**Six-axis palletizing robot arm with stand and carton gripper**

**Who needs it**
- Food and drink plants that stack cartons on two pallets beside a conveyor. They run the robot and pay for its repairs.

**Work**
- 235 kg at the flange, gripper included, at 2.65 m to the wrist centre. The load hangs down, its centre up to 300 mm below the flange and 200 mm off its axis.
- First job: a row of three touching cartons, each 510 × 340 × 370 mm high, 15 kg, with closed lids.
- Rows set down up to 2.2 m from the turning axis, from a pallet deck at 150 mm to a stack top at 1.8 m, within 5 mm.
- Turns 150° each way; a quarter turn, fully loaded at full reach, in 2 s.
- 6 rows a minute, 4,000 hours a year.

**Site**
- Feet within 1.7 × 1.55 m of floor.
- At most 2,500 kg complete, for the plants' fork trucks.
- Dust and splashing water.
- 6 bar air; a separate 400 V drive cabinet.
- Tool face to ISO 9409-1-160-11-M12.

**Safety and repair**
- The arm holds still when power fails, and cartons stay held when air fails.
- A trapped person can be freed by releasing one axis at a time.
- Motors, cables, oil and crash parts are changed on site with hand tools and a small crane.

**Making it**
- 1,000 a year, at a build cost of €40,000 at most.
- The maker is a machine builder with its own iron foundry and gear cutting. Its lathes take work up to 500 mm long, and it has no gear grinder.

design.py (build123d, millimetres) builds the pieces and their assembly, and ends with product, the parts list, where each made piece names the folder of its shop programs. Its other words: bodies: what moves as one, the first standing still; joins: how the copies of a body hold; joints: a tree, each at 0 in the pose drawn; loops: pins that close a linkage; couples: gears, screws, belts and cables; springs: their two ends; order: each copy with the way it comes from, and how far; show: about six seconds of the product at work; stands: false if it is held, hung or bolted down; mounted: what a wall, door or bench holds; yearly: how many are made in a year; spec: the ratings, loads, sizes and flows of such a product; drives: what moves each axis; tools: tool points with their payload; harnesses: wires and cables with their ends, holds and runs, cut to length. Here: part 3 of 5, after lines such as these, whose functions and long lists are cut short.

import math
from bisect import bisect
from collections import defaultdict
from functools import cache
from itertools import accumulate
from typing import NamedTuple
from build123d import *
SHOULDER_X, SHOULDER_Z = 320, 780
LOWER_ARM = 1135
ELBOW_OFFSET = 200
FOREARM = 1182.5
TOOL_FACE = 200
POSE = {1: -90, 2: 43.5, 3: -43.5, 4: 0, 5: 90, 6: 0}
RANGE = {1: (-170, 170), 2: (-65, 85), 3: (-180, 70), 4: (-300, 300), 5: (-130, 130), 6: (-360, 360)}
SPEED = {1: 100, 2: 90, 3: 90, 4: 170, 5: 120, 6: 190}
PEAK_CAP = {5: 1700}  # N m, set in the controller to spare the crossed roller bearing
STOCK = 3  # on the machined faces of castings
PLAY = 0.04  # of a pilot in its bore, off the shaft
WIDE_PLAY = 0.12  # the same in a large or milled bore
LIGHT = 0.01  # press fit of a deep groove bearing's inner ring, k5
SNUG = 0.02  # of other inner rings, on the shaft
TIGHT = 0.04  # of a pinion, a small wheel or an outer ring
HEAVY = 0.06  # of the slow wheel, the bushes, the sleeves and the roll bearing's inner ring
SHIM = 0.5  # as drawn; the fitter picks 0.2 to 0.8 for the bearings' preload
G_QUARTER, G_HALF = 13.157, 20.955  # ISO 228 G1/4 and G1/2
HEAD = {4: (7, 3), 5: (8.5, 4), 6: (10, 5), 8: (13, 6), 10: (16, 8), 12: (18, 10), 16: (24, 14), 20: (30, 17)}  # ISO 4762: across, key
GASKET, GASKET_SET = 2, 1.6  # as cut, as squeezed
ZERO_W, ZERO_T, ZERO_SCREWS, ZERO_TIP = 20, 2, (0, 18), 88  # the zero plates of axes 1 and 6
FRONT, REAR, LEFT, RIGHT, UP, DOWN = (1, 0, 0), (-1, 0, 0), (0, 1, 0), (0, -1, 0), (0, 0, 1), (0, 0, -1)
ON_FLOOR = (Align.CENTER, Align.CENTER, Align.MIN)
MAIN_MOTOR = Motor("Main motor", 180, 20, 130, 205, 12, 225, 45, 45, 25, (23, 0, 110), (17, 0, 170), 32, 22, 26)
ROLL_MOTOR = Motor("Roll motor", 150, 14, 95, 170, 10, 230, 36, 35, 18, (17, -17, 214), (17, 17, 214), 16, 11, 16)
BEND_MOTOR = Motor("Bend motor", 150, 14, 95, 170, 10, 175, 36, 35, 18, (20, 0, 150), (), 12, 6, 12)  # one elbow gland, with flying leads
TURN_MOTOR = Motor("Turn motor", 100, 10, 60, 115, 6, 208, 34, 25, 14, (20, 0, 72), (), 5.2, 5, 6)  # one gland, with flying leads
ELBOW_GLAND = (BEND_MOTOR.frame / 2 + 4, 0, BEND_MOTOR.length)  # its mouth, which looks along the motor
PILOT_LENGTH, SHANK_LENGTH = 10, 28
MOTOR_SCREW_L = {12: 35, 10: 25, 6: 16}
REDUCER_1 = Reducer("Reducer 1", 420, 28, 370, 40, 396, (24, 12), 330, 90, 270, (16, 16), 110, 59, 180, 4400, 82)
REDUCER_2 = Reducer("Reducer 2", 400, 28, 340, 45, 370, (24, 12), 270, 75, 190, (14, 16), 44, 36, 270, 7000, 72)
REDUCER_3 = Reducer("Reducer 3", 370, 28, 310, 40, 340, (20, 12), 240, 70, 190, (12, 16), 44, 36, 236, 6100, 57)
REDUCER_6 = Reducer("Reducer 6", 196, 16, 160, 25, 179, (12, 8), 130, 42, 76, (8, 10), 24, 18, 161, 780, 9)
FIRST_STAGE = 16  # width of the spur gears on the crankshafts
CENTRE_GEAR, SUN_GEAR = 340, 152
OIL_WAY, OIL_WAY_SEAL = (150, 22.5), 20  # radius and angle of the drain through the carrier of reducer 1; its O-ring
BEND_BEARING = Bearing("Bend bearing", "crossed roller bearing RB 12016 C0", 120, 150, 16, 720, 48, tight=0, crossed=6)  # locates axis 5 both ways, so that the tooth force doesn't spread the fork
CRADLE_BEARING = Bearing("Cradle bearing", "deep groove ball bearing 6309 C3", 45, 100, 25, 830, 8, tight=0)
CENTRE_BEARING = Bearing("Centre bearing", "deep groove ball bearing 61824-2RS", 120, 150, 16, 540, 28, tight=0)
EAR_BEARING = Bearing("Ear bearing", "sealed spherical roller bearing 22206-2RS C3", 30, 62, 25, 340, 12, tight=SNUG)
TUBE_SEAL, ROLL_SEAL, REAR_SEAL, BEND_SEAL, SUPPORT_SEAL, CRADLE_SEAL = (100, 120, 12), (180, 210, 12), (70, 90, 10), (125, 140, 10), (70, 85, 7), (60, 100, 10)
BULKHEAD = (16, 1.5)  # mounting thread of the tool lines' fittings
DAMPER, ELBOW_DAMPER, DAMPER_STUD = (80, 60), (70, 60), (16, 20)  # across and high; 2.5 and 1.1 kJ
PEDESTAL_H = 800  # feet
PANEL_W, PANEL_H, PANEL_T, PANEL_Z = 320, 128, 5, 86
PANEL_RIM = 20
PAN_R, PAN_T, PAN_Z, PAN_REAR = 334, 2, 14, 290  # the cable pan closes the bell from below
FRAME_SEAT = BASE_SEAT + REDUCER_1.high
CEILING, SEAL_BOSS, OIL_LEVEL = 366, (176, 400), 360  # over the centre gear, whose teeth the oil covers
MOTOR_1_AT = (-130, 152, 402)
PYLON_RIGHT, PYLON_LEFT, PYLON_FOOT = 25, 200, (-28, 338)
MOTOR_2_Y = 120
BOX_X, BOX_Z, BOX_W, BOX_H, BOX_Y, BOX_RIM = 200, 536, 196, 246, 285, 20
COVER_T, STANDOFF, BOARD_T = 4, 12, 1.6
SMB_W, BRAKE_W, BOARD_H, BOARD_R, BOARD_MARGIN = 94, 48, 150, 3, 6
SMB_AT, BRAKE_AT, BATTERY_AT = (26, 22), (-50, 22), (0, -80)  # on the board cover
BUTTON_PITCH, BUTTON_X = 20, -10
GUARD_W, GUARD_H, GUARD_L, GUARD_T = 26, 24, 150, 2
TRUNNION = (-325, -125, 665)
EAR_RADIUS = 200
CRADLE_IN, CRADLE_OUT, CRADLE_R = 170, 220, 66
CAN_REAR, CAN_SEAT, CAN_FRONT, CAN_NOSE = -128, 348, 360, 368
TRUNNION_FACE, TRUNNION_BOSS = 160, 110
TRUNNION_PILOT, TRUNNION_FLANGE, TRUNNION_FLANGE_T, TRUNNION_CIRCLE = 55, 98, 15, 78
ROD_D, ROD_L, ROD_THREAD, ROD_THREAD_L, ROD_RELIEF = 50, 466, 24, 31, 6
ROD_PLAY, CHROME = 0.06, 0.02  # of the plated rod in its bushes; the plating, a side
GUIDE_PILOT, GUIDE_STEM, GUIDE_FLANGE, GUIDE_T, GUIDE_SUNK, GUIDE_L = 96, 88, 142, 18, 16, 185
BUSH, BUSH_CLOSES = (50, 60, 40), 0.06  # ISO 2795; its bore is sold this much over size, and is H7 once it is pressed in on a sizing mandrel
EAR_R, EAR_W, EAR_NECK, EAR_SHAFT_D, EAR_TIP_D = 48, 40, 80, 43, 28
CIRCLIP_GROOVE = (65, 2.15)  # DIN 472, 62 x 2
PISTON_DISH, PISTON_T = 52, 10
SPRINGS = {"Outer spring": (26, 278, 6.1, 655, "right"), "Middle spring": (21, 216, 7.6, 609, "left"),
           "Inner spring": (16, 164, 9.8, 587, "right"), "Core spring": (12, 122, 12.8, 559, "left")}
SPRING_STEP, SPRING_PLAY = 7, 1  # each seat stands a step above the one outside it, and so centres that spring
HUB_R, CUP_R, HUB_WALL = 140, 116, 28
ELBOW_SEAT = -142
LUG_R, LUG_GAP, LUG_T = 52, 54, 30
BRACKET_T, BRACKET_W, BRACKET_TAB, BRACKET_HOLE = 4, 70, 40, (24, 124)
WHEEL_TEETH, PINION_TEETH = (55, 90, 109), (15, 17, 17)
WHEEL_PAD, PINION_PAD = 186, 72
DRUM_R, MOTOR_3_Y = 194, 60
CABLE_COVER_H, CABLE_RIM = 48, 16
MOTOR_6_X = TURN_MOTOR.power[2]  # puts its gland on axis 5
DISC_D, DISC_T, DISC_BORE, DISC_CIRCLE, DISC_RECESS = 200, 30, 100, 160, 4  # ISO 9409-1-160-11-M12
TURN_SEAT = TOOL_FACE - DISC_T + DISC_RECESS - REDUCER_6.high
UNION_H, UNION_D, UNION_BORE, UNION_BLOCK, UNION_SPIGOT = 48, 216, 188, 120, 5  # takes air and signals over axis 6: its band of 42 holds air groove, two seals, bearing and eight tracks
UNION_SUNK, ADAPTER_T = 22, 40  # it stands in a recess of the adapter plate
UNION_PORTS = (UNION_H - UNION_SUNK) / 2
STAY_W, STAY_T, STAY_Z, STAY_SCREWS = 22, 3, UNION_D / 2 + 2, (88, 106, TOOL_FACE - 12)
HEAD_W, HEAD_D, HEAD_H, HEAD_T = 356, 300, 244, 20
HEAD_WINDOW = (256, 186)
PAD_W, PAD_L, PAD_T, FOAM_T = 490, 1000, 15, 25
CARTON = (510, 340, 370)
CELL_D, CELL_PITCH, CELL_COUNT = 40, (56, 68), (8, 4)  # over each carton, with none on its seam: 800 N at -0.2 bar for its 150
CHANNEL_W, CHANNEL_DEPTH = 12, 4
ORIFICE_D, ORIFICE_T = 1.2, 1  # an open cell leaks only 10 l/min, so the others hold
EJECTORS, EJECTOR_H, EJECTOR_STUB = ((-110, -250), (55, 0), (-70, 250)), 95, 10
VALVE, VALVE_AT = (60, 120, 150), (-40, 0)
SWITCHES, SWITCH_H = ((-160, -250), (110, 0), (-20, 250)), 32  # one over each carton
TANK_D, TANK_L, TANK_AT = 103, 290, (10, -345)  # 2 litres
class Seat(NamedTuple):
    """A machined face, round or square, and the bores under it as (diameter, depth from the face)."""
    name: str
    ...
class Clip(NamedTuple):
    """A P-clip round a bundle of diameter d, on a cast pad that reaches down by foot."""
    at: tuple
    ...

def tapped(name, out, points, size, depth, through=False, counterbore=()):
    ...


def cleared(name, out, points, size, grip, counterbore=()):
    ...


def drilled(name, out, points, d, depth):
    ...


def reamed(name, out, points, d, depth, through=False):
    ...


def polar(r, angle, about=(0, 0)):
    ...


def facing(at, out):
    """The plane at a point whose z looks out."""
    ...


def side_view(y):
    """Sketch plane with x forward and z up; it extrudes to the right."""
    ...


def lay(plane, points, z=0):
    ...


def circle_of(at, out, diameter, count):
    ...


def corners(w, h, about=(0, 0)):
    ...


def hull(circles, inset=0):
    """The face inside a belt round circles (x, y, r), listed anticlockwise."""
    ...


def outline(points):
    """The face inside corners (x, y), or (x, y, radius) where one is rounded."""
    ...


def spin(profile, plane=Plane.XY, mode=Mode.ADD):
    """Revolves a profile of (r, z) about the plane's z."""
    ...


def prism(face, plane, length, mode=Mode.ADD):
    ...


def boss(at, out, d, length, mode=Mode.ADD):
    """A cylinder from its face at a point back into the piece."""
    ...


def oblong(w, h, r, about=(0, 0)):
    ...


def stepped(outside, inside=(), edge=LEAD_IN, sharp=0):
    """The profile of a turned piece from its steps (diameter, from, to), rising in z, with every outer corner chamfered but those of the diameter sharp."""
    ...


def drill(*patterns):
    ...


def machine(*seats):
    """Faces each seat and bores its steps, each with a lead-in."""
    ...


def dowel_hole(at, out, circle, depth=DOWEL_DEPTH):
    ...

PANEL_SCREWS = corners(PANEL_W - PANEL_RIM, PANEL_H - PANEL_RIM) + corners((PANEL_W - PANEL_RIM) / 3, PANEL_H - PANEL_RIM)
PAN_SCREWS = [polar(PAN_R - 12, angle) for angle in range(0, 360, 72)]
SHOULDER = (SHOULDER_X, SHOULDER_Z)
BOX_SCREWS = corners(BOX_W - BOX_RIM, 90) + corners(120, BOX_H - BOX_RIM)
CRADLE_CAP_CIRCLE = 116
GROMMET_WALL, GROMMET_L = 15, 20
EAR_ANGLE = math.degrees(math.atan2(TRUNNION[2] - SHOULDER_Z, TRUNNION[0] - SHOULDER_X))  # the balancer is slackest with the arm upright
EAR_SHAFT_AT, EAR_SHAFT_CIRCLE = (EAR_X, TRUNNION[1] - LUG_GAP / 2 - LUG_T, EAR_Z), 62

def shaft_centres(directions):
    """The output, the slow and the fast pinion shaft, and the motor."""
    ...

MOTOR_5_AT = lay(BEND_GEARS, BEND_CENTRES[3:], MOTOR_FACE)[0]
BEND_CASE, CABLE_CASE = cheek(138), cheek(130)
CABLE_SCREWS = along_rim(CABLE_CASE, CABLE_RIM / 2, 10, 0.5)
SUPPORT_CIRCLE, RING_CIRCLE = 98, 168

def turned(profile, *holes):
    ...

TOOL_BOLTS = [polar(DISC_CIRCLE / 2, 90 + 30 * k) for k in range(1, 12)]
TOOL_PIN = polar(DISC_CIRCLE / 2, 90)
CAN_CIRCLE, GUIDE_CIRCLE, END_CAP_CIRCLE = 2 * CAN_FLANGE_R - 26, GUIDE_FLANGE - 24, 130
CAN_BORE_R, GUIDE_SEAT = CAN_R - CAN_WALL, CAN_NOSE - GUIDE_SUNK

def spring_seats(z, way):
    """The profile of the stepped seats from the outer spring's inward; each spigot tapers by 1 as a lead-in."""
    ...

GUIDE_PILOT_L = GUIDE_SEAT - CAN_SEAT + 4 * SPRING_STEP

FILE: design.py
GUIDE = stepped([(GUIDE_STEM, -GUIDE_L, -GUIDE_PILOT_L), (GUIDE_PILOT - WIDE_PLAY, -GUIDE_PILOT_L, 0), (GUIDE_FLANGE, 0, GUIDE_T)], [(BUSH[1], -GUIDE_L, BUSH[2] - GUIDE_L), (54, BUSH[2] - GUIDE_L, GUIDE_T - BUSH[2]), (BUSH[1], GUIDE_T - BUSH[2], GUIDE_T)])
GUIDE_HOLES = cleared("guide screws", UP, circle_of((0, 0, 9), UP, GUIDE_CIRCLE, 6), 8, 9, (15, 10))


def make_guide_sleeve():
    """Its stem also guides the slender core spring."""
    return turned(GUIDE, GUIDE_HOLES)


PISTON_BACK, PISTON_R = -PISTON_DISH - PISTON_T, CAN_BORE_R - 5
PISTON = [(11, -16), (25, -16), (29, PISTON_BACK), (PISTON_R, PISTON_BACK), (PISTON_R, -PISTON_DISH), *spring_seats(-PISTON_DISH, 1), (42, 6),
          (ROD_D / 2 + 1, 6), (ROD_D / 2, 5), (ROD_D / 2, 0), (11, 0)]


def make_piston():
    return turned(PISTON)


ROD_GROUND = ROD_D - ROD_PLAY - 2 * CHROME
ROD = stepped([(ROD_GROUND, 0, ROD_L), (ROD_THREAD - 4, ROD_L, ROD_L + ROD_RELIEF), (ROD_THREAD, ROD_L + ROD_RELIEF, ROD_L + ROD_THREAD_L)])
ROD_HOLE = tapped("piston screw", DOWN, [(0, 0, 0)], 20, 33)


def make_pull_rod():
    return turned(ROD, ROD_HOLE)


EAR_SEAT = Seat("ear bearing", UP, (0, 0, EAR_W / 2), 0, ((EAR_BEARING.seat, (EAR_W + EAR_BEARING.wide) / 2), (EAR_BEARING.outside - 6, EAR_W + 0.5)))
EAR_HOLE = tapped("rod", REAR, [(-EAR_NECK, 0, 0)], ROD_THREAD, ROD_THREAD_L + 4.5)
NIPPLE_HOLE = tapped("grease nipple", (*polar(1, -100), 0), [(*polar(EAR_R, -100), 0)], 6, EAR_R - EAR_BEARING.outside / 2, True)
EAR_LOCK = tapped("set screw", UP, [(20 - EAR_NECK, 0, EAR_W / 2)], 6, (EAR_W - ROD_THREAD) / 2 + 1, True)
EAR_OUTLINE = [(0, 0, EAR_R), (6 - EAR_NECK, 22, 6), (6 - EAR_NECK, -22, 6)]


def make_rod_ear():
    with BuildPart() as ear:
        prism(hull(EAR_OUTLINE), Plane.XY.offset(-EAR_W / 2), EAR_W)
        machine(EAR_SEAT)
        boss((0, 0, EAR_BEARING.wide / 2), DOWN, *CIRCLIP_GROOVE, Mode.SUBTRACT)
        drill(EAR_HOLE, NIPPLE_HOLE, EAR_LOCK)
    return ear.part


EAR_SHOULDER = -LUG_T - (LUG_GAP - EAR_BEARING.wide) / 2

EAR_SHAFT = stepped([(EAR_TIP_D - PLAY, 2 - 2 * LUG_T - LUG_GAP, EAR_SHOULDER - EAR_BEARING.wide), (EAR_BEARING.bore + SNUG, EAR_SHOULDER - EAR_BEARING.wide, EAR_SHOULDER),
                     (EAR_SHAFT_D - PLAY, EAR_SHOULDER, 0), (78, 0, 8)])
EAR_SHAFT_HOLES = cleared("flange screws", UP, circle_of((0, 0, 8), UP, EAR_SHAFT_CIRCLE, 4), 6, 8)
EAR_PULLER = tapped("puller", UP, [(0, 0, 8)], 12, 18)


def make_ear_shaft():
    return turned(EAR_SHAFT, EAR_SHAFT_HOLES, EAR_PULLER)


EAR_SPACER = stepped([(38, 0, (LUG_GAP - EAR_BEARING.wide) / 2 - 1)], [(EAR_TIP_D + 0.1, 0, (LUG_GAP - EAR_BEARING.wide) / 2 - 1)])


def make_ear_spacer():
    return turned(EAR_SPACER)


CAP_SPIGOT, CRADLE_FLOAT = 8, 0.2
PIN_COLLAR = CRADLE_OUT - TRUNNION_FACE - CAP_SPIGOT - CRADLE_FLOAT - CRADLE_BEARING.wide
TRUNNION_PIN = stepped([(TRUNNION_PILOT - PLAY, -14, 0), (TRUNNION_FLANGE, 0, TRUNNION_FLANGE_T), (CRADLE_SEAL[0], TRUNNION_FLANGE_T, PIN_COLLAR),
                        (CRADLE_BEARING.bore + LIGHT, PIN_COLLAR, PIN_COLLAR + CRADLE_BEARING.wide - 1)])
PIN_PULLER = tapped("puller", UP, [(0, 0, PIN_COLLAR + CRADLE_BEARING.wide - 1)], 16, 24)
PIN_HOLES = cleared("flange screws", UP, circle_of((0, 0, TRUNNION_FLANGE_T - 8), UP, TRUNNION_CIRCLE, 8), 8, TRUNNION_FLANGE_T - 8, (14, 9))


def make_trunnion_pin():
    """Its flange passes through the cradle's bore. Eight screws at 20 kN press it on with 35 MPa, of which the pull's 810 N m take off 11."""
    return turned(TRUNNION_PIN, PIN_PULLER, PIN_HOLES)


CRADLE_CAP = [*stepped([(CRADLE_BEARING.outside - 0.1, -CAP_SPIGOT, 0), (2 * CRADLE_R - 4, 0, 8)], edge=1.5)[:-1], (0, 3 - CAP_SPIGOT), (44, 3 - CAP_SPIGOT), (44, -CAP_SPIGOT)]
CRADLE_CAP_HOLES = cleared("cap screws", UP, circle_of((0, 0, 8), UP, CRADLE_CAP_CIRCLE, 4), 6, 8)


def make_cradle_cap():
    return turned(CRADLE_CAP, CRADLE_CAP_HOLES)


EAR_NOW = polar(EAR_RADIUS, EAR_ANGLE - POSE[2], SHOULDER)
EAR_DISTANCE = math.dist(EAR_NOW, TRUNNION[::2])
ROD_REAR = EAR_DISTANCE - EAR_NECK - ROD_L
SPRING_ENDS = {name: (ROD_REAR - PISTON_DISH + k * SPRING_STEP, CAN_SEAT - k * SPRING_STEP) for k, name in enumerate(SPRINGS)}
SPRING_FITTED = {name: front - rear for name, (rear, front) in SPRING_ENDS.items()}


def coil_spring(name):  # the room that it takes as fitted
    bar, outside, *_ = SPRINGS[name]
    with BuildPart() as spring:
        Cylinder(outside / 2, SPRING_FITTED[name], align=ON_FLOOR)
        Cylinder(outside / 2 - bar, SPRING_FITTED[name], align=ON_FLOOR, mode=Mode.SUBTRACT)
    return spring.part


def make_outer_spring():
    return coil_spring("Outer spring")


def make_middle_spring():
    return coil_spring("Middle spring")


def make_inner_spring():
    return coil_spring("Inner spring")


def make_core_spring():
    return coil_spring("Core spring")


# ================================================================ sheet pieces and boards
def flat_piece(face, thickness, *holes, windows=()):
    with BuildPart() as piece:
        prism(face, Plane.XY, thickness)
        for window in windows:
            prism(window, Plane.XY, thickness, Mode.SUBTRACT)
        if holes:
            drill(*holes)
    return piece.part


def gasket(face, window, screws):
    return flat_piece(face, GASKET, cleared("screws", UP, lay(Plane.XY, screws, GASKET), 6, GASKET), windows=[window])


POWER_SOCKET, SIGNAL_SOCKET = (112, 35, (72, 0)), (52, 35, (-48, 0))  # cut-out and place of heavy-duty housings, sizes 24 B and 6 B
PANEL_PORTS = [(-116, 22), (-116, -22)]
SOCKET_H, SOCKET_BACK, BATTERY_H = 28, 13, 20
CONTACT_PITCH, EARTH_BAR_Y, EARTH_BAR_H = 10, 11, 5  # behind the power socket


def socket_screws(w, h, at=(0, 0)):
    return corners(w + 18, h - 3, at)


PANEL_HOLES = [cleared("plate screws", UP, lay(Plane.XY, PANEL_SCREWS, PANEL_T), 6, PANEL_T),
               tapped("sockets", UP, lay(Plane.XY, socket_screws(*POWER_SOCKET) + socket_screws(*SIGNAL_SOCKET), PANEL_T), 4, PANEL_T, True),
               drilled("tool lines", UP, lay(Plane.XY, PANEL_PORTS, PANEL_T), BULKHEAD[0] + 0.5, PANEL_T)]
PANEL_EARTH = tapped("earth screw", DOWN, [(-3, 32, 0)], 6, PANEL_T, True)


def make_connector_plate():
    return flat_piece(oblong(PANEL_W, PANEL_H, 10), PANEL_T, *PANEL_HOLES, PANEL_EARTH, windows=[oblong(w, h, 4, at) for w, h, at in (POWER_SOCKET, SIGNAL_SOCKET)])


def make_connector_gasket():
    return gasket(oblong(PANEL_W, PANEL_H, 10), oblong(PANEL_W - 2 * PANEL_RIM, PANEL_H - 2 * PANEL_RIM, 12), PANEL_SCREWS)


PAN_HOLES = cleared("pan screws", DOWN, lay(Plane.XY, PAN_SCREWS), 6, PAN_T)


def make_cable_pan():  # the harness's loop slides on it, 14 above the feet; the hole is for the oil drain
    face = Face(Wire.make_circle(PAN_R)) - outline(corners(100, 2 * PAN_R, (-PAN_REAR - 50, 0)))
    return flat_piece(face.face(), PAN_T, PAN_HOLES, windows=[Pos(*polar(*OIL_WAY)) * Face(Wire.make_circle(14))])


def board_holes(w, at=(0, 0)):
    return [(at[0] + i * (w / 2 - BOARD_MARGIN), at[1] + j * (BOARD_H / 2 - BOARD_MARGIN)) for i in (1, -1) for j in (1, 0, -1)]


BUTTONS = [(BUTTON_X, BUTTON_PITCH * (2.5 - k)) for k in range(6)]
GUARD_X = BRAKE_AT[0] + BUTTON_X + 14
GUARD_SCREWS, BATTERY_SCREWS = [(14, 45), (14, -45)], [(58, 0), (-58, 0)]
STANDOFF_D = 7.1
BOARD_COVER_HOLES = [cleared("cover screws", UP, lay(Plane.XY, BOX_SCREWS, COVER_T), 6, COVER_T),
                     drilled("buttons", UP, lay(Plane((*BRAKE_AT, 0)), BUTTONS, COVER_T), 14, COVER_T),
                     reamed("standoffs", UP, lay(Plane.XY, board_holes(SMB_W, SMB_AT) + board_holes(BRAKE_W, BRAKE_AT), COVER_T), STANDOFF_D, COVER_T, True),
                     tapped("guard and battery", UP, lay(Plane((GUARD_X, BRAKE_AT[1], 0)), GUARD_SCREWS, COVER_T) + lay(Plane((*BATTERY_AT, 0)), BATTERY_SCREWS, COVER_T), 4, COVER_T, True)]


def make_board_cover():
    return flat_piece(oblong(BOX_W, BOX_H, 30), COVER_T, *BOARD_COVER_HOLES)


def make_board_gasket():
    return gasket(oblong(BOX_W, BOX_H, 30), oblong(BOX_W - 2 * BOX_RIM, BOX_H - 2 * BOX_RIM, 12), BOX_SCREWS)


def make_wrist_gasket():
    return gasket(hull(CABLE_CASE), hull(CABLE_CASE, CABLE_RIM), CABLE_SCREWS)


def circuit_board(w):
    return flat_piece(oblong(w, BOARD_H, BOARD_R), BOARD_T, drilled("screws", UP, lay(Plane.XY, board_holes(w), BOARD_T), 4.3, BOARD_T))


def make_measurement_board():
    return circuit_board(SMB_W)


def make_brake_board():
    return circuit_board(BRAKE_W)


MEMBRANE_T = 1


def make_button_membrane():  # lies on the plungers, which end flush with the cover
    return flat_piece(oblong(22, 6 * BUTTON_PITCH + 4, 4), MEMBRANE_T)


GUARD_HOLES = cleared("guard screws", UP, lay(Plane.XY, GUARD_SCREWS, GUARD_T), 4, GUARD_T)
GUARD_FOOT = 22


def make_button_guard():
    t = GUARD_T
    zed = [(GUARD_FOOT, 0), (GUARD_FOOT, t), (t, t, t), (t, GUARD_H, 2 * t), (-GUARD_W, GUARD_H), (-GUARD_W, GUARD_H - t), (0, GUARD_H - t, t), (0, 0, 2 * t)]
    with BuildPart() as guard:
        prism(outline(zed), side_view(GUARD_L / 2), GUARD_L)
        drill(GUARD_HOLES)
    return guard.part


HUB_CLIP = Clip((0, 0, BRACKET_TAB - 11), UP, LEFT, 30)
BRACKET_HOLES = [cleared("bracket screws", UP, [(i * BRACKET_HOLE[0], -BRACKET_HOLE[1], BRACKET_T) for i in (1, -1)], 8, BRACKET_T), cleared("clip screw", LEFT, HUB_CLIP.hole.points, 6, BRACKET_T)]


def make_cable_bracket():
    t, tab = BRACKET_T, HUB_CLIP.plane.origin.Y
    angle = [(2 - HUB_R, 0), (tab, 0, 2 * t), (tab, BRACKET_TAB), (tab - t, BRACKET_TAB), (tab - t, t, t), (2 - HUB_R, t)]
    with BuildPart() as bracket:
        prism(outline(angle), Plane.YZ.offset(-BRACKET_W / 2), BRACKET_W)
        drill(*BRACKET_HOLES)
    return bracket.part


ZERO_HOLES = cleared("plate screws", UP, [(x, 0, ZERO_T) for x in ZERO_SCREWS], 4, ZERO_T)


def make_zero_plate():
    side = [(-ZERO_W / 2, -ZERO_W / 2, 4), (ZERO_TIP, -ZERO_W / 2, 2), (ZERO_TIP, -4)]
    return flat_piece(outline([*side, (ZERO_TIP - 6, 0), *[(x, -y, *r) for x, y, *r in side[::-1]]]), ZERO_T, ZERO_HOLES)


RING_T, RING_HEAD, RING_SCREW = 6, 13.44, (6, 16)
RING_HOLES = cleared("ring screws", UP, circle_of((0, 0, RING_T), UP, RING_CIRCLE, 12), RING_SCREW[0], RING_T)._replace(countersink=RING_HEAD)


def make_retaining_ring():
    with BuildPart() as ring:
        with BuildSketch():
            Circle(WHEEL_PAD / 2)
            Circle(BEND_BEARING.outside / 2 - 4, mode=Mode.SUBTRACT)
        extrude(amount=RING_T)
        drill(RING_HOLES)
    return ring.part


# ================================================================ motor covers
def octagon(flats):
    return outline([(*polar(flats / 2 / math.cos(math.pi / 8), 22.5 + 45 * k), flats / 8) for k in range(8)])


COVER_EAR = 4


def cover_screws(motor, z):
    return circle_of((0, 0, z), UP, motor.frame - 20, 4)


def motor_cover_holes(motor):
    return cleared("cover screws", UP, cover_screws(motor, COVER_EAR), 5, COVER_EAR)


def motor_cover_casting(motor):
    flats = motor.frame - 6
    with BuildPart() as room:
        loft([Plane.XY.offset(z) * octagon(flats - less) for z, less in ((-STOCK, 12), (motor.cover - 4.6, 16))], ruled=True)
        with Locations(circle_of((0, 0, -STOCK), UP, flats - 4, 4)):
            Cone(14.5, 17, motor.cover, align=ON_FLOOR, mode=Mode.SUBTRACT)
    with BuildPart() as cover:
        loft([Plane.XY.offset(z) * octagon(flats - less) for z, less in ((-STOCK, 0), (motor.cover - 3, 6), (motor.cover, 12))], ruled=True)
        add(room.part, mode=Mode.SUBTRACT)
        with Locations(circle_of((0, 0, COVER_EAR), UP, flats - 4, 4)):  # flutes for the screws
            Cone(10.5, 13.5, motor.cover, align=ON_FLOOR, mode=Mode.SUBTRACT)
    return cover.part


def motor_cover(motor):
    with BuildPart() as cover:
        add(motor_cover_casting(motor))
        split(bisect_by=Plane.XY)
        drill(motor_cover_holes(motor))
    return cover.part


def make_large_motor_cover():
    return motor_cover(MAIN_MOTOR)


def make_medium_motor_cover():
    return motor_cover(ROLL_MOTOR)


def make_small_motor_cover():
    return motor_cover(TURN_MOTOR)


def motor_gasket(motor):
    return flat_piece(octagon(motor.frame - 6), GASKET, cleared("screws", UP, cover_screws(motor, GASKET), 5, GASKET), windows=[Face(Wire.make_circle(motor.frame / 2 - 18))])


def make_large_motor_gasket():
    return motor_gasket(MAIN_MOTOR)


def make_medium_motor_gasket():
    return motor_gasket(ROLL_MOTOR)


def make_small_motor_gasket():
    return motor_gasket(TURN_MOTOR)


# ================================================================ gripper
HEAD_SCREWS_X = (-165, -141, 141, 165)
HEAD_SCREWS = [(x, j * (HEAD_D - HEAD_T) / 2) for x in HEAD_SCREWS_X for j in (1, -1)]
SIDE_H = HEAD_H - HEAD_T
ADAPTER_HOLES = [cleared("tool screws", DOWN, [(y, x, -ADAPTER_T) for x, y in TOOL_BOLTS], 12, ADAPTER_T - UNION_SUNK),
                 cleared("side plates", UP, lay(Plane.XY, HEAD_SCREWS, -9), 8, HEAD_T - 9, (15, 10)), reamed("tool pin", DOWN, [(*TOOL_PIN[::-1], -ADAPTER_T)], 12, ADAPTER_T - UNION_SUNK, True)]
ADAPTER_SEAT = Seat("union", UP, (0, 0, 0), 0, ((UNION_D + 8, UNION_SUNK), (DISC_BORE, UNION_SUNK + UNION_SPIGOT + 1), (DISC_BORE - 20, ADAPTER_T)))
REBATE_Y = HEAD_D / 2 - HEAD_T - 0.2


def make_adapter_plate():
    """Two edges are rebated for the window plates."""
    with BuildPart() as plate:
        prism(oblong(HEAD_W, HEAD_D, 2), Plane.XY, -HEAD_T)
        prism(outline(corners(HEAD_W, 2 * REBATE_Y)), Plane.XY, -ADAPTER_T)
        machine(ADAPTER_SEAT)
        drill(*ADAPTER_HOLES)
    return plate.part


STAY_HOLES = cleared("stay screws", UP, [(x, 0, STAY_T) for x in STAY_SCREWS], 6, STAY_T)


def make_union_stay():
    return flat_piece(hull([(x, 0, STAY_W / 2) for x in STAY_SCREWS[::2]]), STAY_T, STAY_HOLES)


SIDE_HOLES = [tapped("edge screws", out, [(x, out[1] * SIDE_H / 2, HEAD_T / 2) for x in HEAD_SCREWS_X], 8, 16) for out in (LEFT, RIGHT)]


def side_window():
    return outline([(x, y, 60 if y > 0 else 14) for x, y in corners(*HEAD_WINDOW)])


def make_window_plate():
    return flat_piece(oblong(HEAD_W, SIDE_H, 2), HEAD_T, *SIDE_HOLES, windows=[side_window()])


VALVE_SCREWS, TANK_SCREWS = corners(VALVE[0] + 20, VALVE[1] - 20), corners(TANK_D + 17, TANK_L - 130)
PAD_HOLES = [cleared("side plates", DOWN, lay(Plane.XY, HEAD_SCREWS, 9), 8, PAD_T - 9, (15, 10)), tapped("ejectors", UP, lay(Plane.XY, EJECTORS, PAD_T), G_HALF, PAD_T, True),
             tapped("valve and reservoir", UP, lay(Plane((*VALVE_AT, 0)), VALVE_SCREWS, PAD_T) + lay(Plane((*TANK_AT, 0)), TANK_SCREWS, PAD_T), 5, 10.5),
             tapped("vacuum switches", UP, lay(Plane.XY, SWITCHES, PAD_T), G_QUARTER, PAD_T, True)]
CARTONS_Y = [j * CARTON[1] for j in (-1, 0, 1)]
CELL_COLUMNS, CELL_ROWS = ([pitch * (k - (count - 1) / 2) for k in range(count)] for pitch, count in zip(CELL_PITCH, CELL_COUNT))
CELLS = [(x, middle + y) for middle in CARTONS_Y for y in CELL_ROWS for x in CELL_COLUMNS]
# Over each carton, a channel along every row of cells, and one across them under its ejector and under its switch
CHANNELS = [*[((CELL_COLUMNS[0], middle + y), (CELL_COLUMNS[-1], middle + y)) for middle in CARTONS_Y for y in CELL_ROWS],
            *[((x, middle + CELL_ROWS[0]), (x, middle + CELL_ROWS[-1])) for middle, *ports in zip(CARTONS_Y, EJECTORS, SWITCHES) for x, _ in ports]]


def make_suction_plate():
    with BuildPart() as plate:
        add(flat_piece(oblong(PAD_W, PAD_L, 12), PAD_T, *PAD_HOLES))
        for ends in CHANNELS:
            prism(hull([(*end, CHANNEL_W / 2) for end in ends]), Plane.XY, CHANNEL_DEPTH, Mode.SUBTRACT)
    return plate.part


def make_orifice_sheet():  # bonded under the suction plate, where it closes the channels
    holes = [drilled(name, UP, lay(Plane.XY, points, ORIFICE_T), d, ORIFICE_T) for name, points, d in (("orifices", CELLS, ORIFICE_D), ("screw heads", HEAD_SCREWS, 16))]
    return flat_piece(oblong(PAD_W, PAD_L, 12), ORIFICE_T, *holes)


FOAM_CELLS = drilled("cells", UP, lay(Plane.XY, CELLS, FOAM_T), CELL_D, FOAM_T)


def make_foam_pad():
    return flat_piece(oblong(PAD_W, PAD_L, 12), FOAM_T, FOAM_CELLS)


def make_carton():
    with BuildPart() as carton:
        Box(CARTON[0], CARTON[1] - 4, CARTON[2], align=(Align.CENTER, Align.CENTER, Align.MAX))
        fillet(carton.edges(), 4)
    return carton.part


# ================================================================ bought units
O_RING, O_GROOVE = 3, (4, 2.4)  # cord; the groove's width and depth


def o_ring_groove(d, z):
    spin(corners(2 * O_GROOVE[1], O_GROOVE[0], (d / 2, z)), mode=Mode.SUBTRACT)


def sleeve(bore, outside, low, high, mode=Mode.ADD):
    return spin([(bore / 2, low), (outside / 2, low), (outside / 2, high), (bore / 2, high)], mode=mode)


def motor_inside(motor):
    """The stator's outside and bore, and the bearings' outside and width."""
    return motor.frame - 20, round(0.55 * motor.frame), round(1.7 * motor.shaft), round(0.4 * motor.shaft) + 6


def motor_holes(motor):
    return cleared("flange", UP, circle_of((0, 0, motor.flange), UP, motor.bolt_circle, 4), motor.screw, motor.flange), tapped("cover", UP, cover_screws(motor, motor.length), 5, 14)


def socket_mouth(motor, socket):
    return motor.frame / 2 + 6, *socket[1:]


def make_motor_case(motor):
    stator, _, bearing, shield = motor_inside(motor)
    with BuildPart() as case:
        prism(oblong(motor.frame, motor.frame, motor.frame / 10), Plane.XY, motor.flange)
        prism(octagon(motor.frame - 10), Plane.XY, motor.length)
        for low, high in ((0, 0.2), (0.21, 0.68), (0.69, 1)):  # front shield, stator and brake housing
            prism(octagon(motor.frame - 6), Plane.XY.offset(low * motor.length), (high - low) * motor.length)
        spin(stepped([(motor.pilot - PLAY, -PILOT_LENGTH, 2)]))
        o_ring_groove(motor.pilot, -PILOT_LENGTH / 2)
        for socket in filter(None, (motor.power, motor.signal)):
            boss(socket_mouth(motor, socket), FRONT, socket[0] + 4, 16)
        if motor is BEND_MOTOR:
            boss(ELBOW_GLAND, UP, 13, 30)
        sleeve(0, stator, shield, motor.length - shield, Mode.SUBTRACT)
        sleeve(0, bearing, 0, motor.length, Mode.SUBTRACT)
        sleeve(0, motor.shaft + 0.4, -PILOT_LENGTH, 0, Mode.SUBTRACT)
        drill(*motor_holes(motor))
    return case.part


def make_motor_stator(motor):
    outside, bore, _, _ = motor_inside(motor)
    with BuildPart() as stator:
        sleeve(bore, outside, 0.22 * motor.length, 0.6 * motor.length)
        sleeve(bore + 6, outside - 10, 0.15 * motor.length, 0.67 * motor.length)  # end windings
    return stator.part


def make_motor_rotor(motor):
    outside, bore, _, _ = motor_inside(motor)
    with BuildPart() as rotor:
        sleeve(0, motor.shaft - 0.02, -PILOT_LENGTH, motor.length)
        sleeve(0, bore - 1.5, 0.22 * motor.length, 0.6 * motor.length)  # magnets
        sleeve(0, outside - 24, 0.73 * motor.length, 0.75 * motor.length)  # brake disc
        sleeve(0, 20, motor.length, motor.length + 20)  # resolver rotor
        sleeve(0, motor.shank, -PILOT_LENGTH, SHANK_LENGTH - PILOT_LENGTH + 1, Mode.SUBTRACT)
    return rotor.part


def make_motor_brake(motor):
    outside = motor_inside(motor)[0]
    with BuildPart() as brake:
        sleeve(motor.shaft + 6, outside, 0.7 * motor.length, 0.87 * motor.length)
        sleeve(0, outside - 22, 0.73 * motor.length - 0.2, 0.75 * motor.length + 0.2, Mode.SUBTRACT)
    return brake.part


def make_motor_bearing(motor):
    _, _, outside, wide = motor_inside(motor)
    with BuildPart() as bearing:
        sleeve(motor.shaft, outside, 0, wide)
        for z in (0, wide - 1):
            sleeve(motor.shaft + 6, outside - 6, z, z + 1, Mode.SUBTRACT)
    return bearing.part


def make_motor_resolver(motor):
    with BuildPart() as resolver:
        sleeve(motor.shaft + 8, motor_inside(motor)[2] + 10, motor.length, motor.length + 3)
        sleeve(21, max(52, motor.shaft + 14), motor.length + 2, motor.length + 20)
    return resolver.part


def main_bearing_balls(reducer, play=0.0, mode=Mode.ADD):
    """The two rows of the built-in angular contact bearings."""
    ball = (reducer.pilot - reducer.output) / 8
    with Locations((0, 0, 3 * ball - reducer.deep), (0, 0, reducer.thick - ball)):
        Torus(reducer.output / 2, ball + play, mode=mode)


def case_holes(reducer):
    count, size = reducer.case_screws
    return cleared("case", UP, circle_of((0, 0, reducer.thick), UP, reducer.case_circle, count), size, reducer.thick)


def carrier_taps(reducer):
    count, size = reducer.output_screws
    return tapped("output", UP, circle_of((0, 0, reducer.high), UP, reducer.output_circle, count), size, 2 * size)


def make_reducer_case(reducer):
    top = reducer.thick + (reducer.high - reducer.thick) // 2
    with BuildPart() as case:
        spin(stepped([(reducer.pilot - WIDE_PLAY, -reducer.deep, 0), (reducer.flange, 0, reducer.thick), (reducer.pilot - 2, reducer.thick, top)], [(reducer.output + 0.4, -reducer.deep, top)]))
        o_ring_groove(reducer.pilot, -6)
        main_bearing_balls(reducer, 0.05, Mode.SUBTRACT)
        drill(case_holes(reducer))
    return case.part


def make_reducer_carrier(reducer):
    hollow = reducer is REDUCER_1
    sun = SUN_GEAR if hollow else reducer.pinion
    crank = round(reducer.pilot * (0.3 if hollow else 0.225))
    with BuildPart() as carrier:
        spin(stepped([(reducer.output - WIDE_PLAY, 1 - reducer.deep, reducer.high)]))
        main_bearing_balls(reducer)
        for z in (-9, 0, 9):  # the gaps beside the two cycloid discs
            sleeve(2 * crank, reducer.output + 1, z * reducer.thick / 28 - 0.4, z * reducer.thick / 28 + 0.4, Mode.SUBTRACT)
        with Locations((0, 0, -reducer.deep - 1 - FIRST_STAGE)), PolarLocations(crank, 3):  # three crankshafts with their spur gears
            Cylinder(crank - sun / 2 - 0.3, FIRST_STAGE, align=ON_FLOOR)
            Cylinder(crank / 5, FIRST_STAGE + 3, align=ON_FLOOR)
        sleeve(0, reducer.bore, -reducer.deep, reducer.high if hollow else 0, Mode.SUBTRACT)
        if hollow:  # the centre gear's bearing seat, and the drain with its O-ring's recess
            machine(Seat("centre bearing", DOWN, (0, 0, 1 - reducer.deep), 0, ((CENTRE_BEARING.seat, CENTRE_BEARING.wide), (CENTRE_BEARING.outside - 8, CENTRE_BEARING.wide + 2))))
            mouth = (*polar(OIL_WAY[0], -OIL_WAY[1]), reducer.high)
            boss(mouth, UP, 10, reducer.high + reducer.deep - 1, Mode.SUBTRACT)
            boss(mouth, UP, OIL_WAY_SEAL + 1.2, O_GROOVE[1], Mode.SUBTRACT)
        drill(carrier_taps(reducer), dowel_hole((0, 0, reducer.high), UP, reducer.output_circle, 10))
    return carrier.part


CENTRE_BEARINGS = (1 - REDUCER_1.deep, FRAME_SEAT - CEILING - CENTRE_BEARING.wide)  # in the carrier, and in the frame


def make_centre_gear():
    near, far = CENTRE_BEARINGS
    journal, wide, wheel = CENTRE_BEARING.bore + LIGHT, CENTRE_BEARING.wide, -REDUCER_1.deep - FIRST_STAGE - 2
    steps = [(journal, far, far + wide), (128, far + wide, wheel - 14), (CENTRE_GEAR, wheel - 14, wheel), (SUN_GEAR, wheel, near - 2), (128, near - 2, near), (journal, near, near + wide)]
    return turned(stepped(steps, [(REDUCER_1.bore - 6, far, near + wide)]))


# From each motor's flange to the far face of its input gear
INPUT_REACH = {REDUCER_1: MOTOR_1_AT[2] - FRAME_SEAT - REDUCER_1.deep - FIRST_STAGE - 2, REDUCER_2: MOTOR_2_Y - PYLON_RIGHT - REDUCER_2.deep,
               REDUCER_3: MOTOR_3_Y - ELBOW_SEAT - REDUCER_3.deep, REDUCER_6: TURN_SEAT - MOTOR_6_X - REDUCER_6.deep}


def make_input_gear(reducer, motor):
    end = -INPUT_REACH[reducer]
    return turned(stepped([(reducer.pinion, end, end + FIRST_STAGE + 2), (motor.shank + 3, end + FIRST_STAGE + 2, -PILOT_LENGTH), (motor.shank + TIGHT, -PILOT_LENGTH, SHANK_LENGTH - PILOT_LENGTH)]))


def ball_ring(bearing, outer):
    r, h, w = bearing.bore / 2, (bearing.outside - bearing.bore) / 2, bearing.wide
    low, high = (r + 0.72 * h, r + h) if outer else (r, r + 0.28 * h)
    with BuildPart() as ring:
        spin(stepped([(2 * high, 0, w)], [(2 * low, 0, w)], 0.5))
        with Locations((0, 0, w / 2)):
            Torus(r + h / 2, 0.3 * h + 0.03 if outer else 0.08 * h, mode=Mode.SUBTRACT if outer else Mode.ADD)  # raceway or cage
            if not outer:
                with PolarLocations(r + h / 2, bearing.count):
                    Sphere(0.3 * h)
    return ring.part


def taper_ring(bearing, outer):
    inner_w, outer_w, roller, angle = bearing.taper
    pitch, back, angle = (bearing.bore + bearing.outside) / 4, bearing.wide, math.radians(angle)
    lean = angle / (1 + roller / (2 * pitch))
    slant, long = pitch / math.sin(lean), 0.68 * inner_w
    low, middle, high = (back - f * inner_w for f in (0.87, 0.53, 0.19))
    apex = middle - slant * math.cos(lean)
    small, large = ((z - apex) * math.tan(2 * lean - angle) + 0.05 for z in (low, high))
    with BuildPart() as ring:
        if outer:
            spin([(0.04 - apex * math.tan(angle), 0), (bearing.outside / 2, 0, 1), (bearing.outside / 2, outer_w), (0.04 + (outer_w - apex) * math.tan(angle), outer_w)])
        else:
            spin([(pitch + f * roller + dz * math.tan(lean), middle + dz) for f, dz in corners(0.12, 0.82 * inner_w, (0.14, 0))])  # cage
            with PolarLocations(pitch, bearing.count), Locations(Pos(0, 0, middle) * Rot(0, math.degrees(lean), 0)):
                Cone(*[(slant + way * long / 2) * math.tan(angle - lean) for way in (-1, 1)], long)
            spin([(bearing.bore / 2, back - inner_w), (small + 0.12 * roller, back - inner_w), (small + 0.12 * roller, low), (small, low), (large, high),
                  (large + 0.35 * roller, high), (large + 0.35 * roller, back), (bearing.bore / 2, back, 1)])
    return ring.part


def crossed_ring(bearing, outer):
    """The rollers lean left and right in turn between two V grooves."""
    pitch, roller, w = (bearing.bore + bearing.outside) / 4, bearing.crossed, bearing.wide
    inside, outside, play = (2 * pitch + 2, bearing.outside, 0.04) if outer else (bearing.bore, 2 * pitch - 2, -0.1)
    with BuildPart() as ring:
        spin(stepped([(outside, 0, w)], [(inside, 0, w)], 0.5))
        spin([polar(roller / math.sqrt(2) + play, 90 * k, (pitch, w / 2)) for k in range(4)], mode=Mode.SUBTRACT)
        if not outer:
            for k, lean in enumerate((45, -45)):
                with PolarLocations(pitch, bearing.count // 2, 360 * k / bearing.count), Locations(Pos(0, 0, w / 2) * Rot(0, lean, 0)):
                    Cylinder(roller / 2, 0.9 * roller)
    return ring.part


def make_bearing_ring(bearing, outer):
    """The inner ring carries the cage with the balls or rollers."""
    ring = taper_ring if bearing.taper else crossed_ring if bearing.crossed else ball_ring
    return ring(bearing, outer)


def make_shaft_seal(shaft, bore, wide):
    """The air side lies on z = 0. It is drawn as fitted, with its rim and lip squeezed to size"""
    lip = [(0.93, 0), (1, 0.1), (1, 0.9), (0.93, 1), (0.76, 1), (0.72, 0.28), (0.34, 0.28), (0.4, 0.88), (0.23, 0.95), (0, 0.72), (0.2, 0.28), (0, 0.08), (0.22, 0)]
    return turned([(shaft / 2 + a * (bore - shaft) / 2, b * wide) for a, b in lip])


def o_ring_bore(pilot):
    return round(pilot - 2 * O_GROOVE[1])


def make_o_ring(pilot):
    with BuildPart() as ring:
        Torus((o_ring_bore(pilot) + O_RING) / 2, O_RING / 2)
    return ring.part


def hexagon(flats):
    return outline([polar(flats / math.sqrt(3), 60 * k) for k in range(6)])


def shank(size, length):
    return [(0, -length), (size / 2 - size / 20, -length), (size / 2, size / 20 - length), (size / 2, 0)]


def make_screw(size, length):
    head, key = HEAD[size]
    with BuildPart() as screw:
        spin([*shank(size, length), (head / 2, 0), (head / 2, 0.9 * size), (head / 2 - 0.09 * size, size), (0, size)])
        prism(hexagon(key), Plane.XY.offset(0.45 * size), size, Mode.SUBTRACT)
    return screw.part


def make_ring_screw():
    with BuildPart() as screw:
        spin([*shank(*RING_SCREW)[:-1], (RING_SCREW[0] / 2, (RING_SCREW[0] - RING_HEAD) / 2), (RING_HEAD / 2, 0), (0, 0)])
        prism(hexagon(4), Plane.XY, -2.5, Mode.SUBTRACT)
    return screw.part


def make_base_bolt():
    with BuildPart() as bolt:
        prism(hexagon(36), Plane.XY, 15)
        spin([(0, 0), (21, 0), (21, 12.8), (18, 15), (0, 15)], mode=Mode.INTERSECT)
        spin([*shank(24, 100), (0, 0)])
    return bolt.part


def make_base_washer():
    return turned(corners(9.5, 4, (17.25, 2)))


def make_shim(bore, outside):
    return turned([(bore / 2 + 0.05, 0), (outside / 2 - 0.1, 0), (outside / 2 - 0.1, SHIM), (bore / 2 + 0.05, SHIM)])


def make_dowel(d, length):
    return turned(stepped([(d, 0, length)], edge=d / 10))


def make_circlip():
    with BuildPart() as ring:
        with BuildSketch():
            Circle(CIRCLIP_GROOVE[0] / 2 - 0.03)
            with Locations((0, -1.2)):
                Circle(28.2, mode=Mode.SUBTRACT)
            with Locations((7.5, -27.6), (-7.5, -27.6)):
                Circle(3.4)
                Circle(1.25, mode=Mode.SUBTRACT)
            Rectangle(8.4, 40, align=(Align.CENTER, Align.MAX), mode=Mode.SUBTRACT)
        extrude(amount=2)
    return ring.part


def make_set_screw():
    with BuildPart() as screw:
        spin([*shank(6, 8), (0, 0)])
        prism(hexagon(3), Plane.XY, -3, Mode.SUBTRACT)
    return screw.part


def make_nut(size, flats, high, collar=0):
    with BuildPart() as nut:
        prism(hexagon(flats), Plane.XY, high)
        if collar:
            Cylinder(0.45 * flats, high + collar, align=ON_FLOOR)
        Hole(size / 2)
    return nut.part


def make_key(wide, high, long):
    with BuildPart() as key:
        with BuildSketch(Plane.YZ):
            SlotOverall(long, wide, rotation=90)
        extrude(amount=high)
    return key.part


def make_guide_bush():
    return turned(stepped([(BUSH[1] + HEAVY, 0, BUSH[2])], [(BUSH[0] + BUSH_CLOSES, 0, BUSH[2])]))


def screw_plug(size, length, head, key):  # DIN 908
    with BuildPart() as plug:
        spin([*shank(size, length), (head / 2, 0), (head / 2, 3.5), (head / 2 - 0.5, 4), (0, 4)])
        prism(hexagon(key), Plane.XY.offset(-3.5), 8, Mode.SUBTRACT)
    return plug.part


def make_oil_plug():
    return screw_plug(G_HALF, 14, 26, 10)


def make_small_oil_plug():
    return screw_plug(G_QUARTER, 12, 18, 6)


def make_grease_nipple():
    with BuildPart() as nipple:
        spin([*shank(6, 5.5), (2.8, 3), (2.2, 5.5), (3.25, 6.8), (3.25, 7.8), (2.3, 10), (0, 10)])
        prism(hexagon(7), Plane.XY, 3)
    return nipple.part

def make_damper(across, high):
    return turned([*shank(*DAMPER_STUD), (across / 2, 0), (across / 2, high, 6), (0, high)])


STANDOFF_TAP = tapped("board", UP, [(0, 0, STANDOFF)], 4, 6.5)


def make_standoff():
    return turned([(0, 0), (STANDOFF_D / 2, 0), (STANDOFF_D / 2, STANDOFF), (0, STANDOFF)], STANDOFF_TAP)


def make_grommet(bore):
    """A tenth too wide in its wall for the cast hole."""
    r, end = bore / 2 + GROMMET_WALL, GROMMET_L / 2
    return turned([(bore / 2, -end), (r - 1, -end), (r + GROMMET_WALL / 10, 4 - end), (r + GROMMET_WALL / 10, end), (bore / 2, end)])


CLIP_LEG = 2.5


def make_clip(d):
    with BuildPart() as clip:
        with BuildSketch(Plane.XZ):
            Rectangle(d / 2 + 16, CLIP_LEG, align=Align.MIN)
            with Locations((0, d / 2 + 3)):
                Circle(d / 2 + 2.8)
                Circle(d / 2, mode=Mode.SUBTRACT)
        extrude(amount=8, both=True)
        boss((d / 2 + 9, 0, CLIP_LEG), UP, 6.4, CLIP_LEG, Mode.SUBTRACT)
    return clip.part


def socket_holes(w, h, _):
    return cleared("flange", UP, lay(Plane.XY, socket_screws(w, h), 4), 4, 4)


def make_panel_socket(w, h, at):
    with BuildPart() as socket:
        prism(oblong(w + 28, h + 8.4, 5), Plane.XY, 4)
        prism(oblong(w - 1, h - 1, 4), Plane.XY, -SOCKET_BACK)
        prism(oblong(w, h, 4), Plane.XY, SOCKET_H)
        prism(oblong(w - 6, h - 6, 2), Plane.XY.offset(SOCKET_H), -14, Mode.SUBTRACT)
        drill(socket_holes(w, h, at))
    return socket.part


def make_power_socket():
    """Its earth bar is part of the frame, which carries the leading PE contact and is bonded to the housing."""
    with BuildPart() as socket:
        add(make_panel_socket(*POWER_SOCKET))
        prism(oblong(10 * CONTACT_PITCH, 7, 1, (0, EARTH_BAR_Y)), Plane.XY.offset(-SOCKET_BACK), -EARTH_BAR_H)
    return socket.part


PLUG_GLAND = (91, 0, 56)


def make_power_plug():
    w, h, _ = POWER_SOCKET
    with BuildPart() as hood:
        prism(oblong(w + 7, h + 10, 6), Plane.XY.offset(10), 70)
        fillet(hood.edges().group_by(Axis.Z)[-1], 5)
        prism(oblong(w, h, 4), Plane.XY, SOCKET_H, Mode.SUBTRACT)
        prism(hexagon(36), facing(PLUG_GLAND, FRONT).offset(-12), -24)
        boss(PLUG_GLAND, FRONT, 32, 14)
    return hood.part


SIGNAL_GLAND = (0, 0, 84)


def make_signal_plug():
    w, h, _ = SIGNAL_SOCKET
    with BuildPart() as hood:
        prism(oblong(w + 7, h + 10, 6), Plane.XY.offset(10), 52)
        fillet(hood.edges().group_by(Axis.Z)[-1], 5)
        prism(oblong(w, h, 4), Plane.XY, SOCKET_H, Mode.SUBTRACT)
        prism(hexagon(24), facing(SIGNAL_GLAND, UP).offset(-10), -14)
        boss(SIGNAL_GLAND, UP, 20, 12)
    return hood.part


BULKHEAD_L, BULKHEAD_H = 28, 20


def make_bulkhead(bore):
    with BuildPart() as fitting:
        spin([*shank(BULKHEAD[0], BULKHEAD_L)[:-1], (BULKHEAD[0] / 2, 1), (7, 1), (7, BULKHEAD_H), (0, BULKHEAD_H)])
        prism(hexagon(20), Plane.XY, 7)
        if bore:
            sleeve(0, bore, -BULKHEAD_L, BULKHEAD_H, Mode.SUBTRACT)
    return fitting.part


BATTERY_HOLES = cleared("ears", UP, lay(Plane.XY, BATTERY_SCREWS, 4), 4, 4)


def make_battery():
    with BuildPart() as battery:
        prism(oblong(102, 32, 4), Plane.XY, BATTERY_H)
        prism(oblong(128, 14, 4), Plane.XY, 4)
        drill(BATTERY_HOLES)
    return battery.part


VALVE_HOLES = cleared("feet", UP, lay(Plane.XY, VALVE_SCREWS, 7), 5, 7)


def make_valve_block():
    w, d, h = VALVE
    with BuildPart() as valve:
        prism(oblong(w + 34, d, 5), Plane.XY, 7)
        prism(oblong(w, d, 5), Plane.XY, h - 55)
        for y in (38, -2):  # the coils for suction and blow-off
            boss((0, y, h), UP, 38, 60)
        boss((0, -40, h - 20), UP, 30, 40)  # pressure switch
        drill(VALVE_HOLES)
    return valve.part


UNION_TAP = tapped("stay", FRONT, [(STAY_Z, 0, UNION_H + TOOL_FACE - STAY_SCREWS[2])], 6, STAY_Z - DISC_D / 2 - 2, True)


def make_union_rotor():
    steps = [(DISC_BORE - PLAY, -UNION_SPIGOT, 0), (UNION_BORE + 10, 0, 3), (UNION_BORE - 0.1, 3, UNION_H - 3), (UNION_BORE + 10, UNION_H - 3, UNION_H), (DISC_BORE - PLAY, UNION_H, UNION_H + UNION_SPIGOT)]
    return turned(stepped(steps), *[drilled(holes.name, UP, [(x, y, UNION_H) for x, y, _ in holes.points], holes.d, UNION_H) for holes in ADAPTER_HOLES[::2]])


def make_union_stator():
    """With a block for the hose and the cable, and a lug for the stay."""
    with BuildPart() as stator:
        spin(stepped([(UNION_D, 1, UNION_H - 1)]))
        prism(oblong(36, 2 * UNION_PORTS - 4, 2), facing((0, 0, UNION_SUNK + UNION_PORTS), LEFT), UNION_BLOCK)
        prism(oblong(STAY_W, 44, 2), facing((STAY_Z, 0, UNION_H), FRONT), -UNION_TAP.depth)
        for d, low, high in ((UNION_BORE + 10.4, 0, 3.05), (UNION_BORE, 0, UNION_H), (UNION_BORE + 10.4, UNION_H - 3.05, UNION_H)):
            sleeve(0, d, low, high, Mode.SUBTRACT)
        drill(UNION_TAP)
    return stator.part


BLOW_PORT = (0, -30, 40)


def make_ejector():
    with BuildPart() as ejector:
        spin([*shank(G_HALF, EJECTOR_STUB), (14, 0), (14, 14), (19, 16), (19, EJECTOR_H - 16, 3), (8, EJECTOR_H - 14), (8, EJECTOR_H), (0, EJECTOR_H)])
        prism(hexagon(30), Plane.XY, 12)
        boss((0, 70, 45), LEFT, 26, 60)  # silencer
        boss(BLOW_PORT, RIGHT, 12, 16)
        boss(BLOW_PORT, RIGHT, 4, -BLOW_PORT[1], Mode.SUBTRACT)
        sleeve(0, 6, -EJECTOR_STUB, EJECTOR_H, Mode.SUBTRACT)
    return ejector.part


def make_vacuum_switch():
    with BuildPart() as switch:
        spin([*shank(G_QUARTER, 10), (9, 0), (9, SWITCH_H - 8, 2), (4, SWITCH_H - 8), (4, SWITCH_H), (0, SWITCH_H)])
        prism(hexagon(19), Plane.XY, 8)
        sleeve(0, 3, -10, 4, Mode.SUBTRACT)
    return switch.part


TANK_HOLES = cleared("feet", UP, lay(Plane.XY, TANK_SCREWS, 7), 5, 7)
TANK_PORT = (0, TANK_L / 2 + 12, TANK_D / 2 + 3)


def make_reservoir():
    r, end = TANK_D / 2, TANK_L / 2
    with BuildPart() as tank:
        spin([(0, -end), (r, -end, 30), (r, end, 30), (8, end), (8, TANK_PORT[1]), (0, TANK_PORT[1])], facing((0, 0, TANK_PORT[2]), LEFT))
        for _, y in TANK_SCREWS[::2]:
            prism(oblong(TANK_D + 33, 24, 4, (0, y)), Plane.XY, 7)
        drill(TANK_HOLES)
    return tank.part


TOP = Pos(0, 0, PEDESTAL_H) * Rot(0, 0, -90)
BASE = TOP * Pos(0, 0, -STOCK)
FRAME = BASE * Rot(0, 0, POSE[1])
ARM = FRAME * Pos(SHOULDER_X, 0, SHOULDER_Z) * Rot(0, POSE[2], 0)
HOUSING = ARM * Pos(0, 0, LOWER_ARM) * Rot(0, POSE[3], 0)
WRIST = HOUSING * Pos(FOREARM, 0, ELBOW_OFFSET) * Rot(POSE[4], 0, 0)
TUBE = WRIST * facing((-FOREARM, 0, 0), FRONT).location
TILT = WRIST * Rot(0, POSE[5], 0)
DISC = TILT * Rot(POSE[6], 0, 0) * facing((TOOL_FACE, 0, 0), FRONT).location
GRIPPER = DISC * Plane((0, 0, UNION_H - UNION_SUNK), x_dir=LEFT, z_dir=DOWN).location
ROD_WAY = Vector(EAR_NOW[0] - TRUNNION[0], 0, EAR_NOW[1] - TRUNNION[2]).normalized()
BALANCER = FRAME * Plane(TRUNNION, x_dir=Vector(LEFT).cross(ROD_WAY), z_dir=ROD_WAY).location
MOTOR_5_PLACE = WRIST * facing(MOTOR_5_AT, LEFT).location * Rot(0, 0, 90)
FLIP = Rot(180, 0, 0)
GASKET_SUNK = (GASKET_SET - GASKET) / 2

# ================================================================ assembly plan: each copy's place, body, joins and step
PLACES, BODIES, JOINS, JOINTS, COUPLES, DRIVES, HOLDS, MOTOR_SOCKETS = defaultdict(list), defaultdict(list), [], [], [], [], {}, {}
FLOOR_HOLDS, SIGNAL_HOLDS, EARTHS, ORDER = {}, {}, {}, []
BENCHES = [ORDER]


def point(place, p=(0, 0, 0)):
    return [round(v, 4) for v in (place * Pos(*p)).position]


def way(place, v=UP):
    return [round(c, 6) for c in ((place * Pos(*v)).position - place.position).normalized()]


def on(place, at, out):
    return place * facing(at, out).location


def lift(place, z):
    return place * Pos(0, 0, z)


def copy(piece, body, place):
    PLACES[piece].append(place)
    BODIES[body].append(name := f"{piece}-{len(PLACES[piece])}")
    return name


def step(names, place=None, out=UP, travel=0):
    BENCHES[-1].append({"put": list(names), **({"from": way(place, out), "travel": travel} if BENCHES[-1] else {})})
    return names


def put(piece, body, place, out=UP, travel=60, into=None, join="press"):
    """Fits one copy, which comes from the direction out of its own frame; it is joined only to what into names."""
    name = step([copy(piece, body, place)], place, out, travel)[0]
    JOINS.extend([name, other, join] for other in ([into] if isinstance(into, str) else into or ()))
    return name


class aside:
    """What is fitted inside this block is built on a bench, and then goes in as one."""

    def __init__(self, name, place, out, travel):
        self.name, self.move = name, (place, out, travel)

    def __enter__(self):
        BENCHES.append([])

    def __exit__(self, *_):
        steps = BENCHES.pop()
        BENCHES[-1].append({"group": self.name, "steps": steps})
        step(["@" + self.name], *self.move)


def put_at(piece, body, place, holes, travel, z=0):
    return step([copy(piece, body, lift(on(place, p, holes.out), z)) for p in holes.points], place, holes.out, travel)


def one_by_one(holes):
    return [holes._replace(points=[p]) for p in holes.points]


def screws(body, place, holes, length):  # tightened to torque; those under M10 and the piston's get thread locker, which is no piece
    return put_at(f"Screw M{holes.screw}x{length}", body, place, holes, length + 2)


def dowels(body, place, holes, into, length=20, sunk=10):  # m6 in a reamed hole, drawn size on size
    JOINS.extend([pin, into, "press"] for pin in put_at(f"Dowel {holes.d}x{length}", body, place, holes, length, -sunk))


def clips(body, place, table, holds=HOLDS, length=12):  # each is opened again and closed round the harness when that is laid
    for hold, clip in table.items():
        seat = place * clip.plane.location
        holds[hold] = {"by": put(f"Clip {clip.d}", body, seat, travel=12), "at": point(place, clip.at), "along": way(place, clip.along)}
        put_at(f"Screw M6x{length}", body, place, clip.hole, length + 2, CLIP_LEG)


def bearing(kind, place, outer_body, inner_body, out, housing=None, shaft=None, travel=30):
    outer, inner = step([copy(kind.name + " outer", outer_body, place), copy(kind.name + " inner", inner_body, place)], place, out, kind.wide + travel)
    JOINS.extend([ring, seat, "press"] for ring, seat in ((outer, housing), (inner, shaft)) if seat)
    return outer


def earth(name, body, place, hole, out):
    """A screw for a ring terminal, on a face that is masked from the paint."""
    screw, = put_at("Screw M6x12", body, place, hole, 14, 1)
    EARTHS[name] = {"on": screw, "by": "ring M6", "at": point(place, hole.points[0]), "out": way(place, out), "row": way(place, hole.out)}


def zero_plate(body, place):
    put("Zero plate", body, place, travel=10)
    screws(body, place, ZERO_HOLES, 10)


def hinge(name, parent, child, place, axis=UP, **more):
    JOINTS.append({"name": name, "type": "hinge", "on": parent, "moves": child, "at": point(place), "axis": way(place, axis), **more})


def axis_joint(n, parent, child, place, axis):
    hinge(f"axis {n}", parent, child, place, axis, range=[end - POSE[n] for end in RANGE[n]])


def motor(n, kind, size, body, place, pinion, pinion_place, ratio, gearing, limit, travel=120):
    """A motor with its pressed pinion, O-ring, gasket and cover, and the drive that it gives axis n."""
    rotor = f"rotor {n}"
    with aside(f"motor {n}", place, UP, travel):
        case, shaft, *_ = step([copy(kind.name + " case", body, place), copy(kind.name + " rotor", rotor, place),
                                *[copy(f"{kind.name} {part}", body, place) for part in ("stator", "brake", "resolver")],
                                *[copy(kind.name + " bearing", body, lift(place, z)) for z in (0, kind.length - motor_inside(kind)[3])]])
        JOINS.append([gear := copy(pinion, rotor, pinion_place), shaft, "press"])  # with the shaft's rear end on an anvil, which spares its bearings
        step([gear], place, DOWN, 40)
        put(f"O-ring {kind.pilot}", body, lift(place, -PILOT_LENGTH / 2), DOWN, 20)
        put(size + " motor gasket", body, lift(place, kind.length + GASKET_SUNK))
        put(size + " motor cover", body, cover := lift(place, kind.length + GASKET_SET))
        screws(body, cover, motor_cover_holes(kind), 16)
    screws(body, place, motor_holes(kind)[0], MOTOR_SCREW_L[kind.screw])
    hinge(rotor, body, rotor, place)
    efficiency, overload = gearing
    rated = round(min(kind.torque * ratio * efficiency, limit), -1)
    DRIVES.append({"joint": f"axis {n}", "by": [case, shaft], "rated": rated, "peak": min(overload * rated, PEAK_CAP.get(n, math.inf)), "speed": SPEED[n], "brake": True})
    for use, socket, pins in (("power", kind.power, 4), ("signal", kind.signal, 12)):
        if kind.signal:
            MOTOR_SOCKETS[f"{use} {n}"] = {"on": case, "by": f"M{socket[0]} {pins}", "at": point(place, socket_mouth(kind, socket)), "out": way(place, FRONT), "keyed": "label"}
    return gear


def reducer(kind, place, turned_by, body, output_body):
    """A reducer on its seat; returns its carrier."""
    output = place * Rot(0, 0, turned_by)
    with aside(kind.name.lower(), place, UP, kind.deep + 50):
        parts = [copy(kind.name + " case", body, place), copy(kind.name + " carrier", output_body, output)]
        step(parts)
        dowels(output_body, output, dowel_hole((0, 0, kind.high), UP, kind.output_circle), parts[1])  # with the carrier's back on an anvil
        if kind is REDUCER_1:
            with aside("centre gear", place, DOWN, 50):
                gear = put("Centre gear", "centre gear", place)
                for z, outer_body, out in zip(CENTRE_BEARINGS, (output_body, body), (UP, DOWN)):
                    bearing(CENTRE_BEARING, lift(place, z), outer_body, "centre gear", out, shaft=gear)
        put(f"O-ring {kind.pilot}", body, lift(place, -6), DOWN, kind.deep + 40)
    screws(body, place, case_holes(kind), {12: 50, 8: 30}[kind.case_screws[1]])
    return parts[1]


def mesh(follower, driver, ratio, *between, **more):
    COUPLES.append({"follows": follower, "drive": driver, "ratio": ratio, "between": between, **more})


def gear_places(floor, directions, output_angle):
    """The four shafts of a spur train, each turned so that its teeth mesh."""
    angles = [output_angle]
    for wheel, pinion, line in zip(WHEEL_TEETH, PINION_TEETH, directions):
        angles.append(line + 180 - (180 - (line - angles[-1]) * wheel) / pinion)
    return [floor * Pos(*centre) * Rot(0, 0, angle) for centre, angle in zip(shaft_centres(directions), angles)]
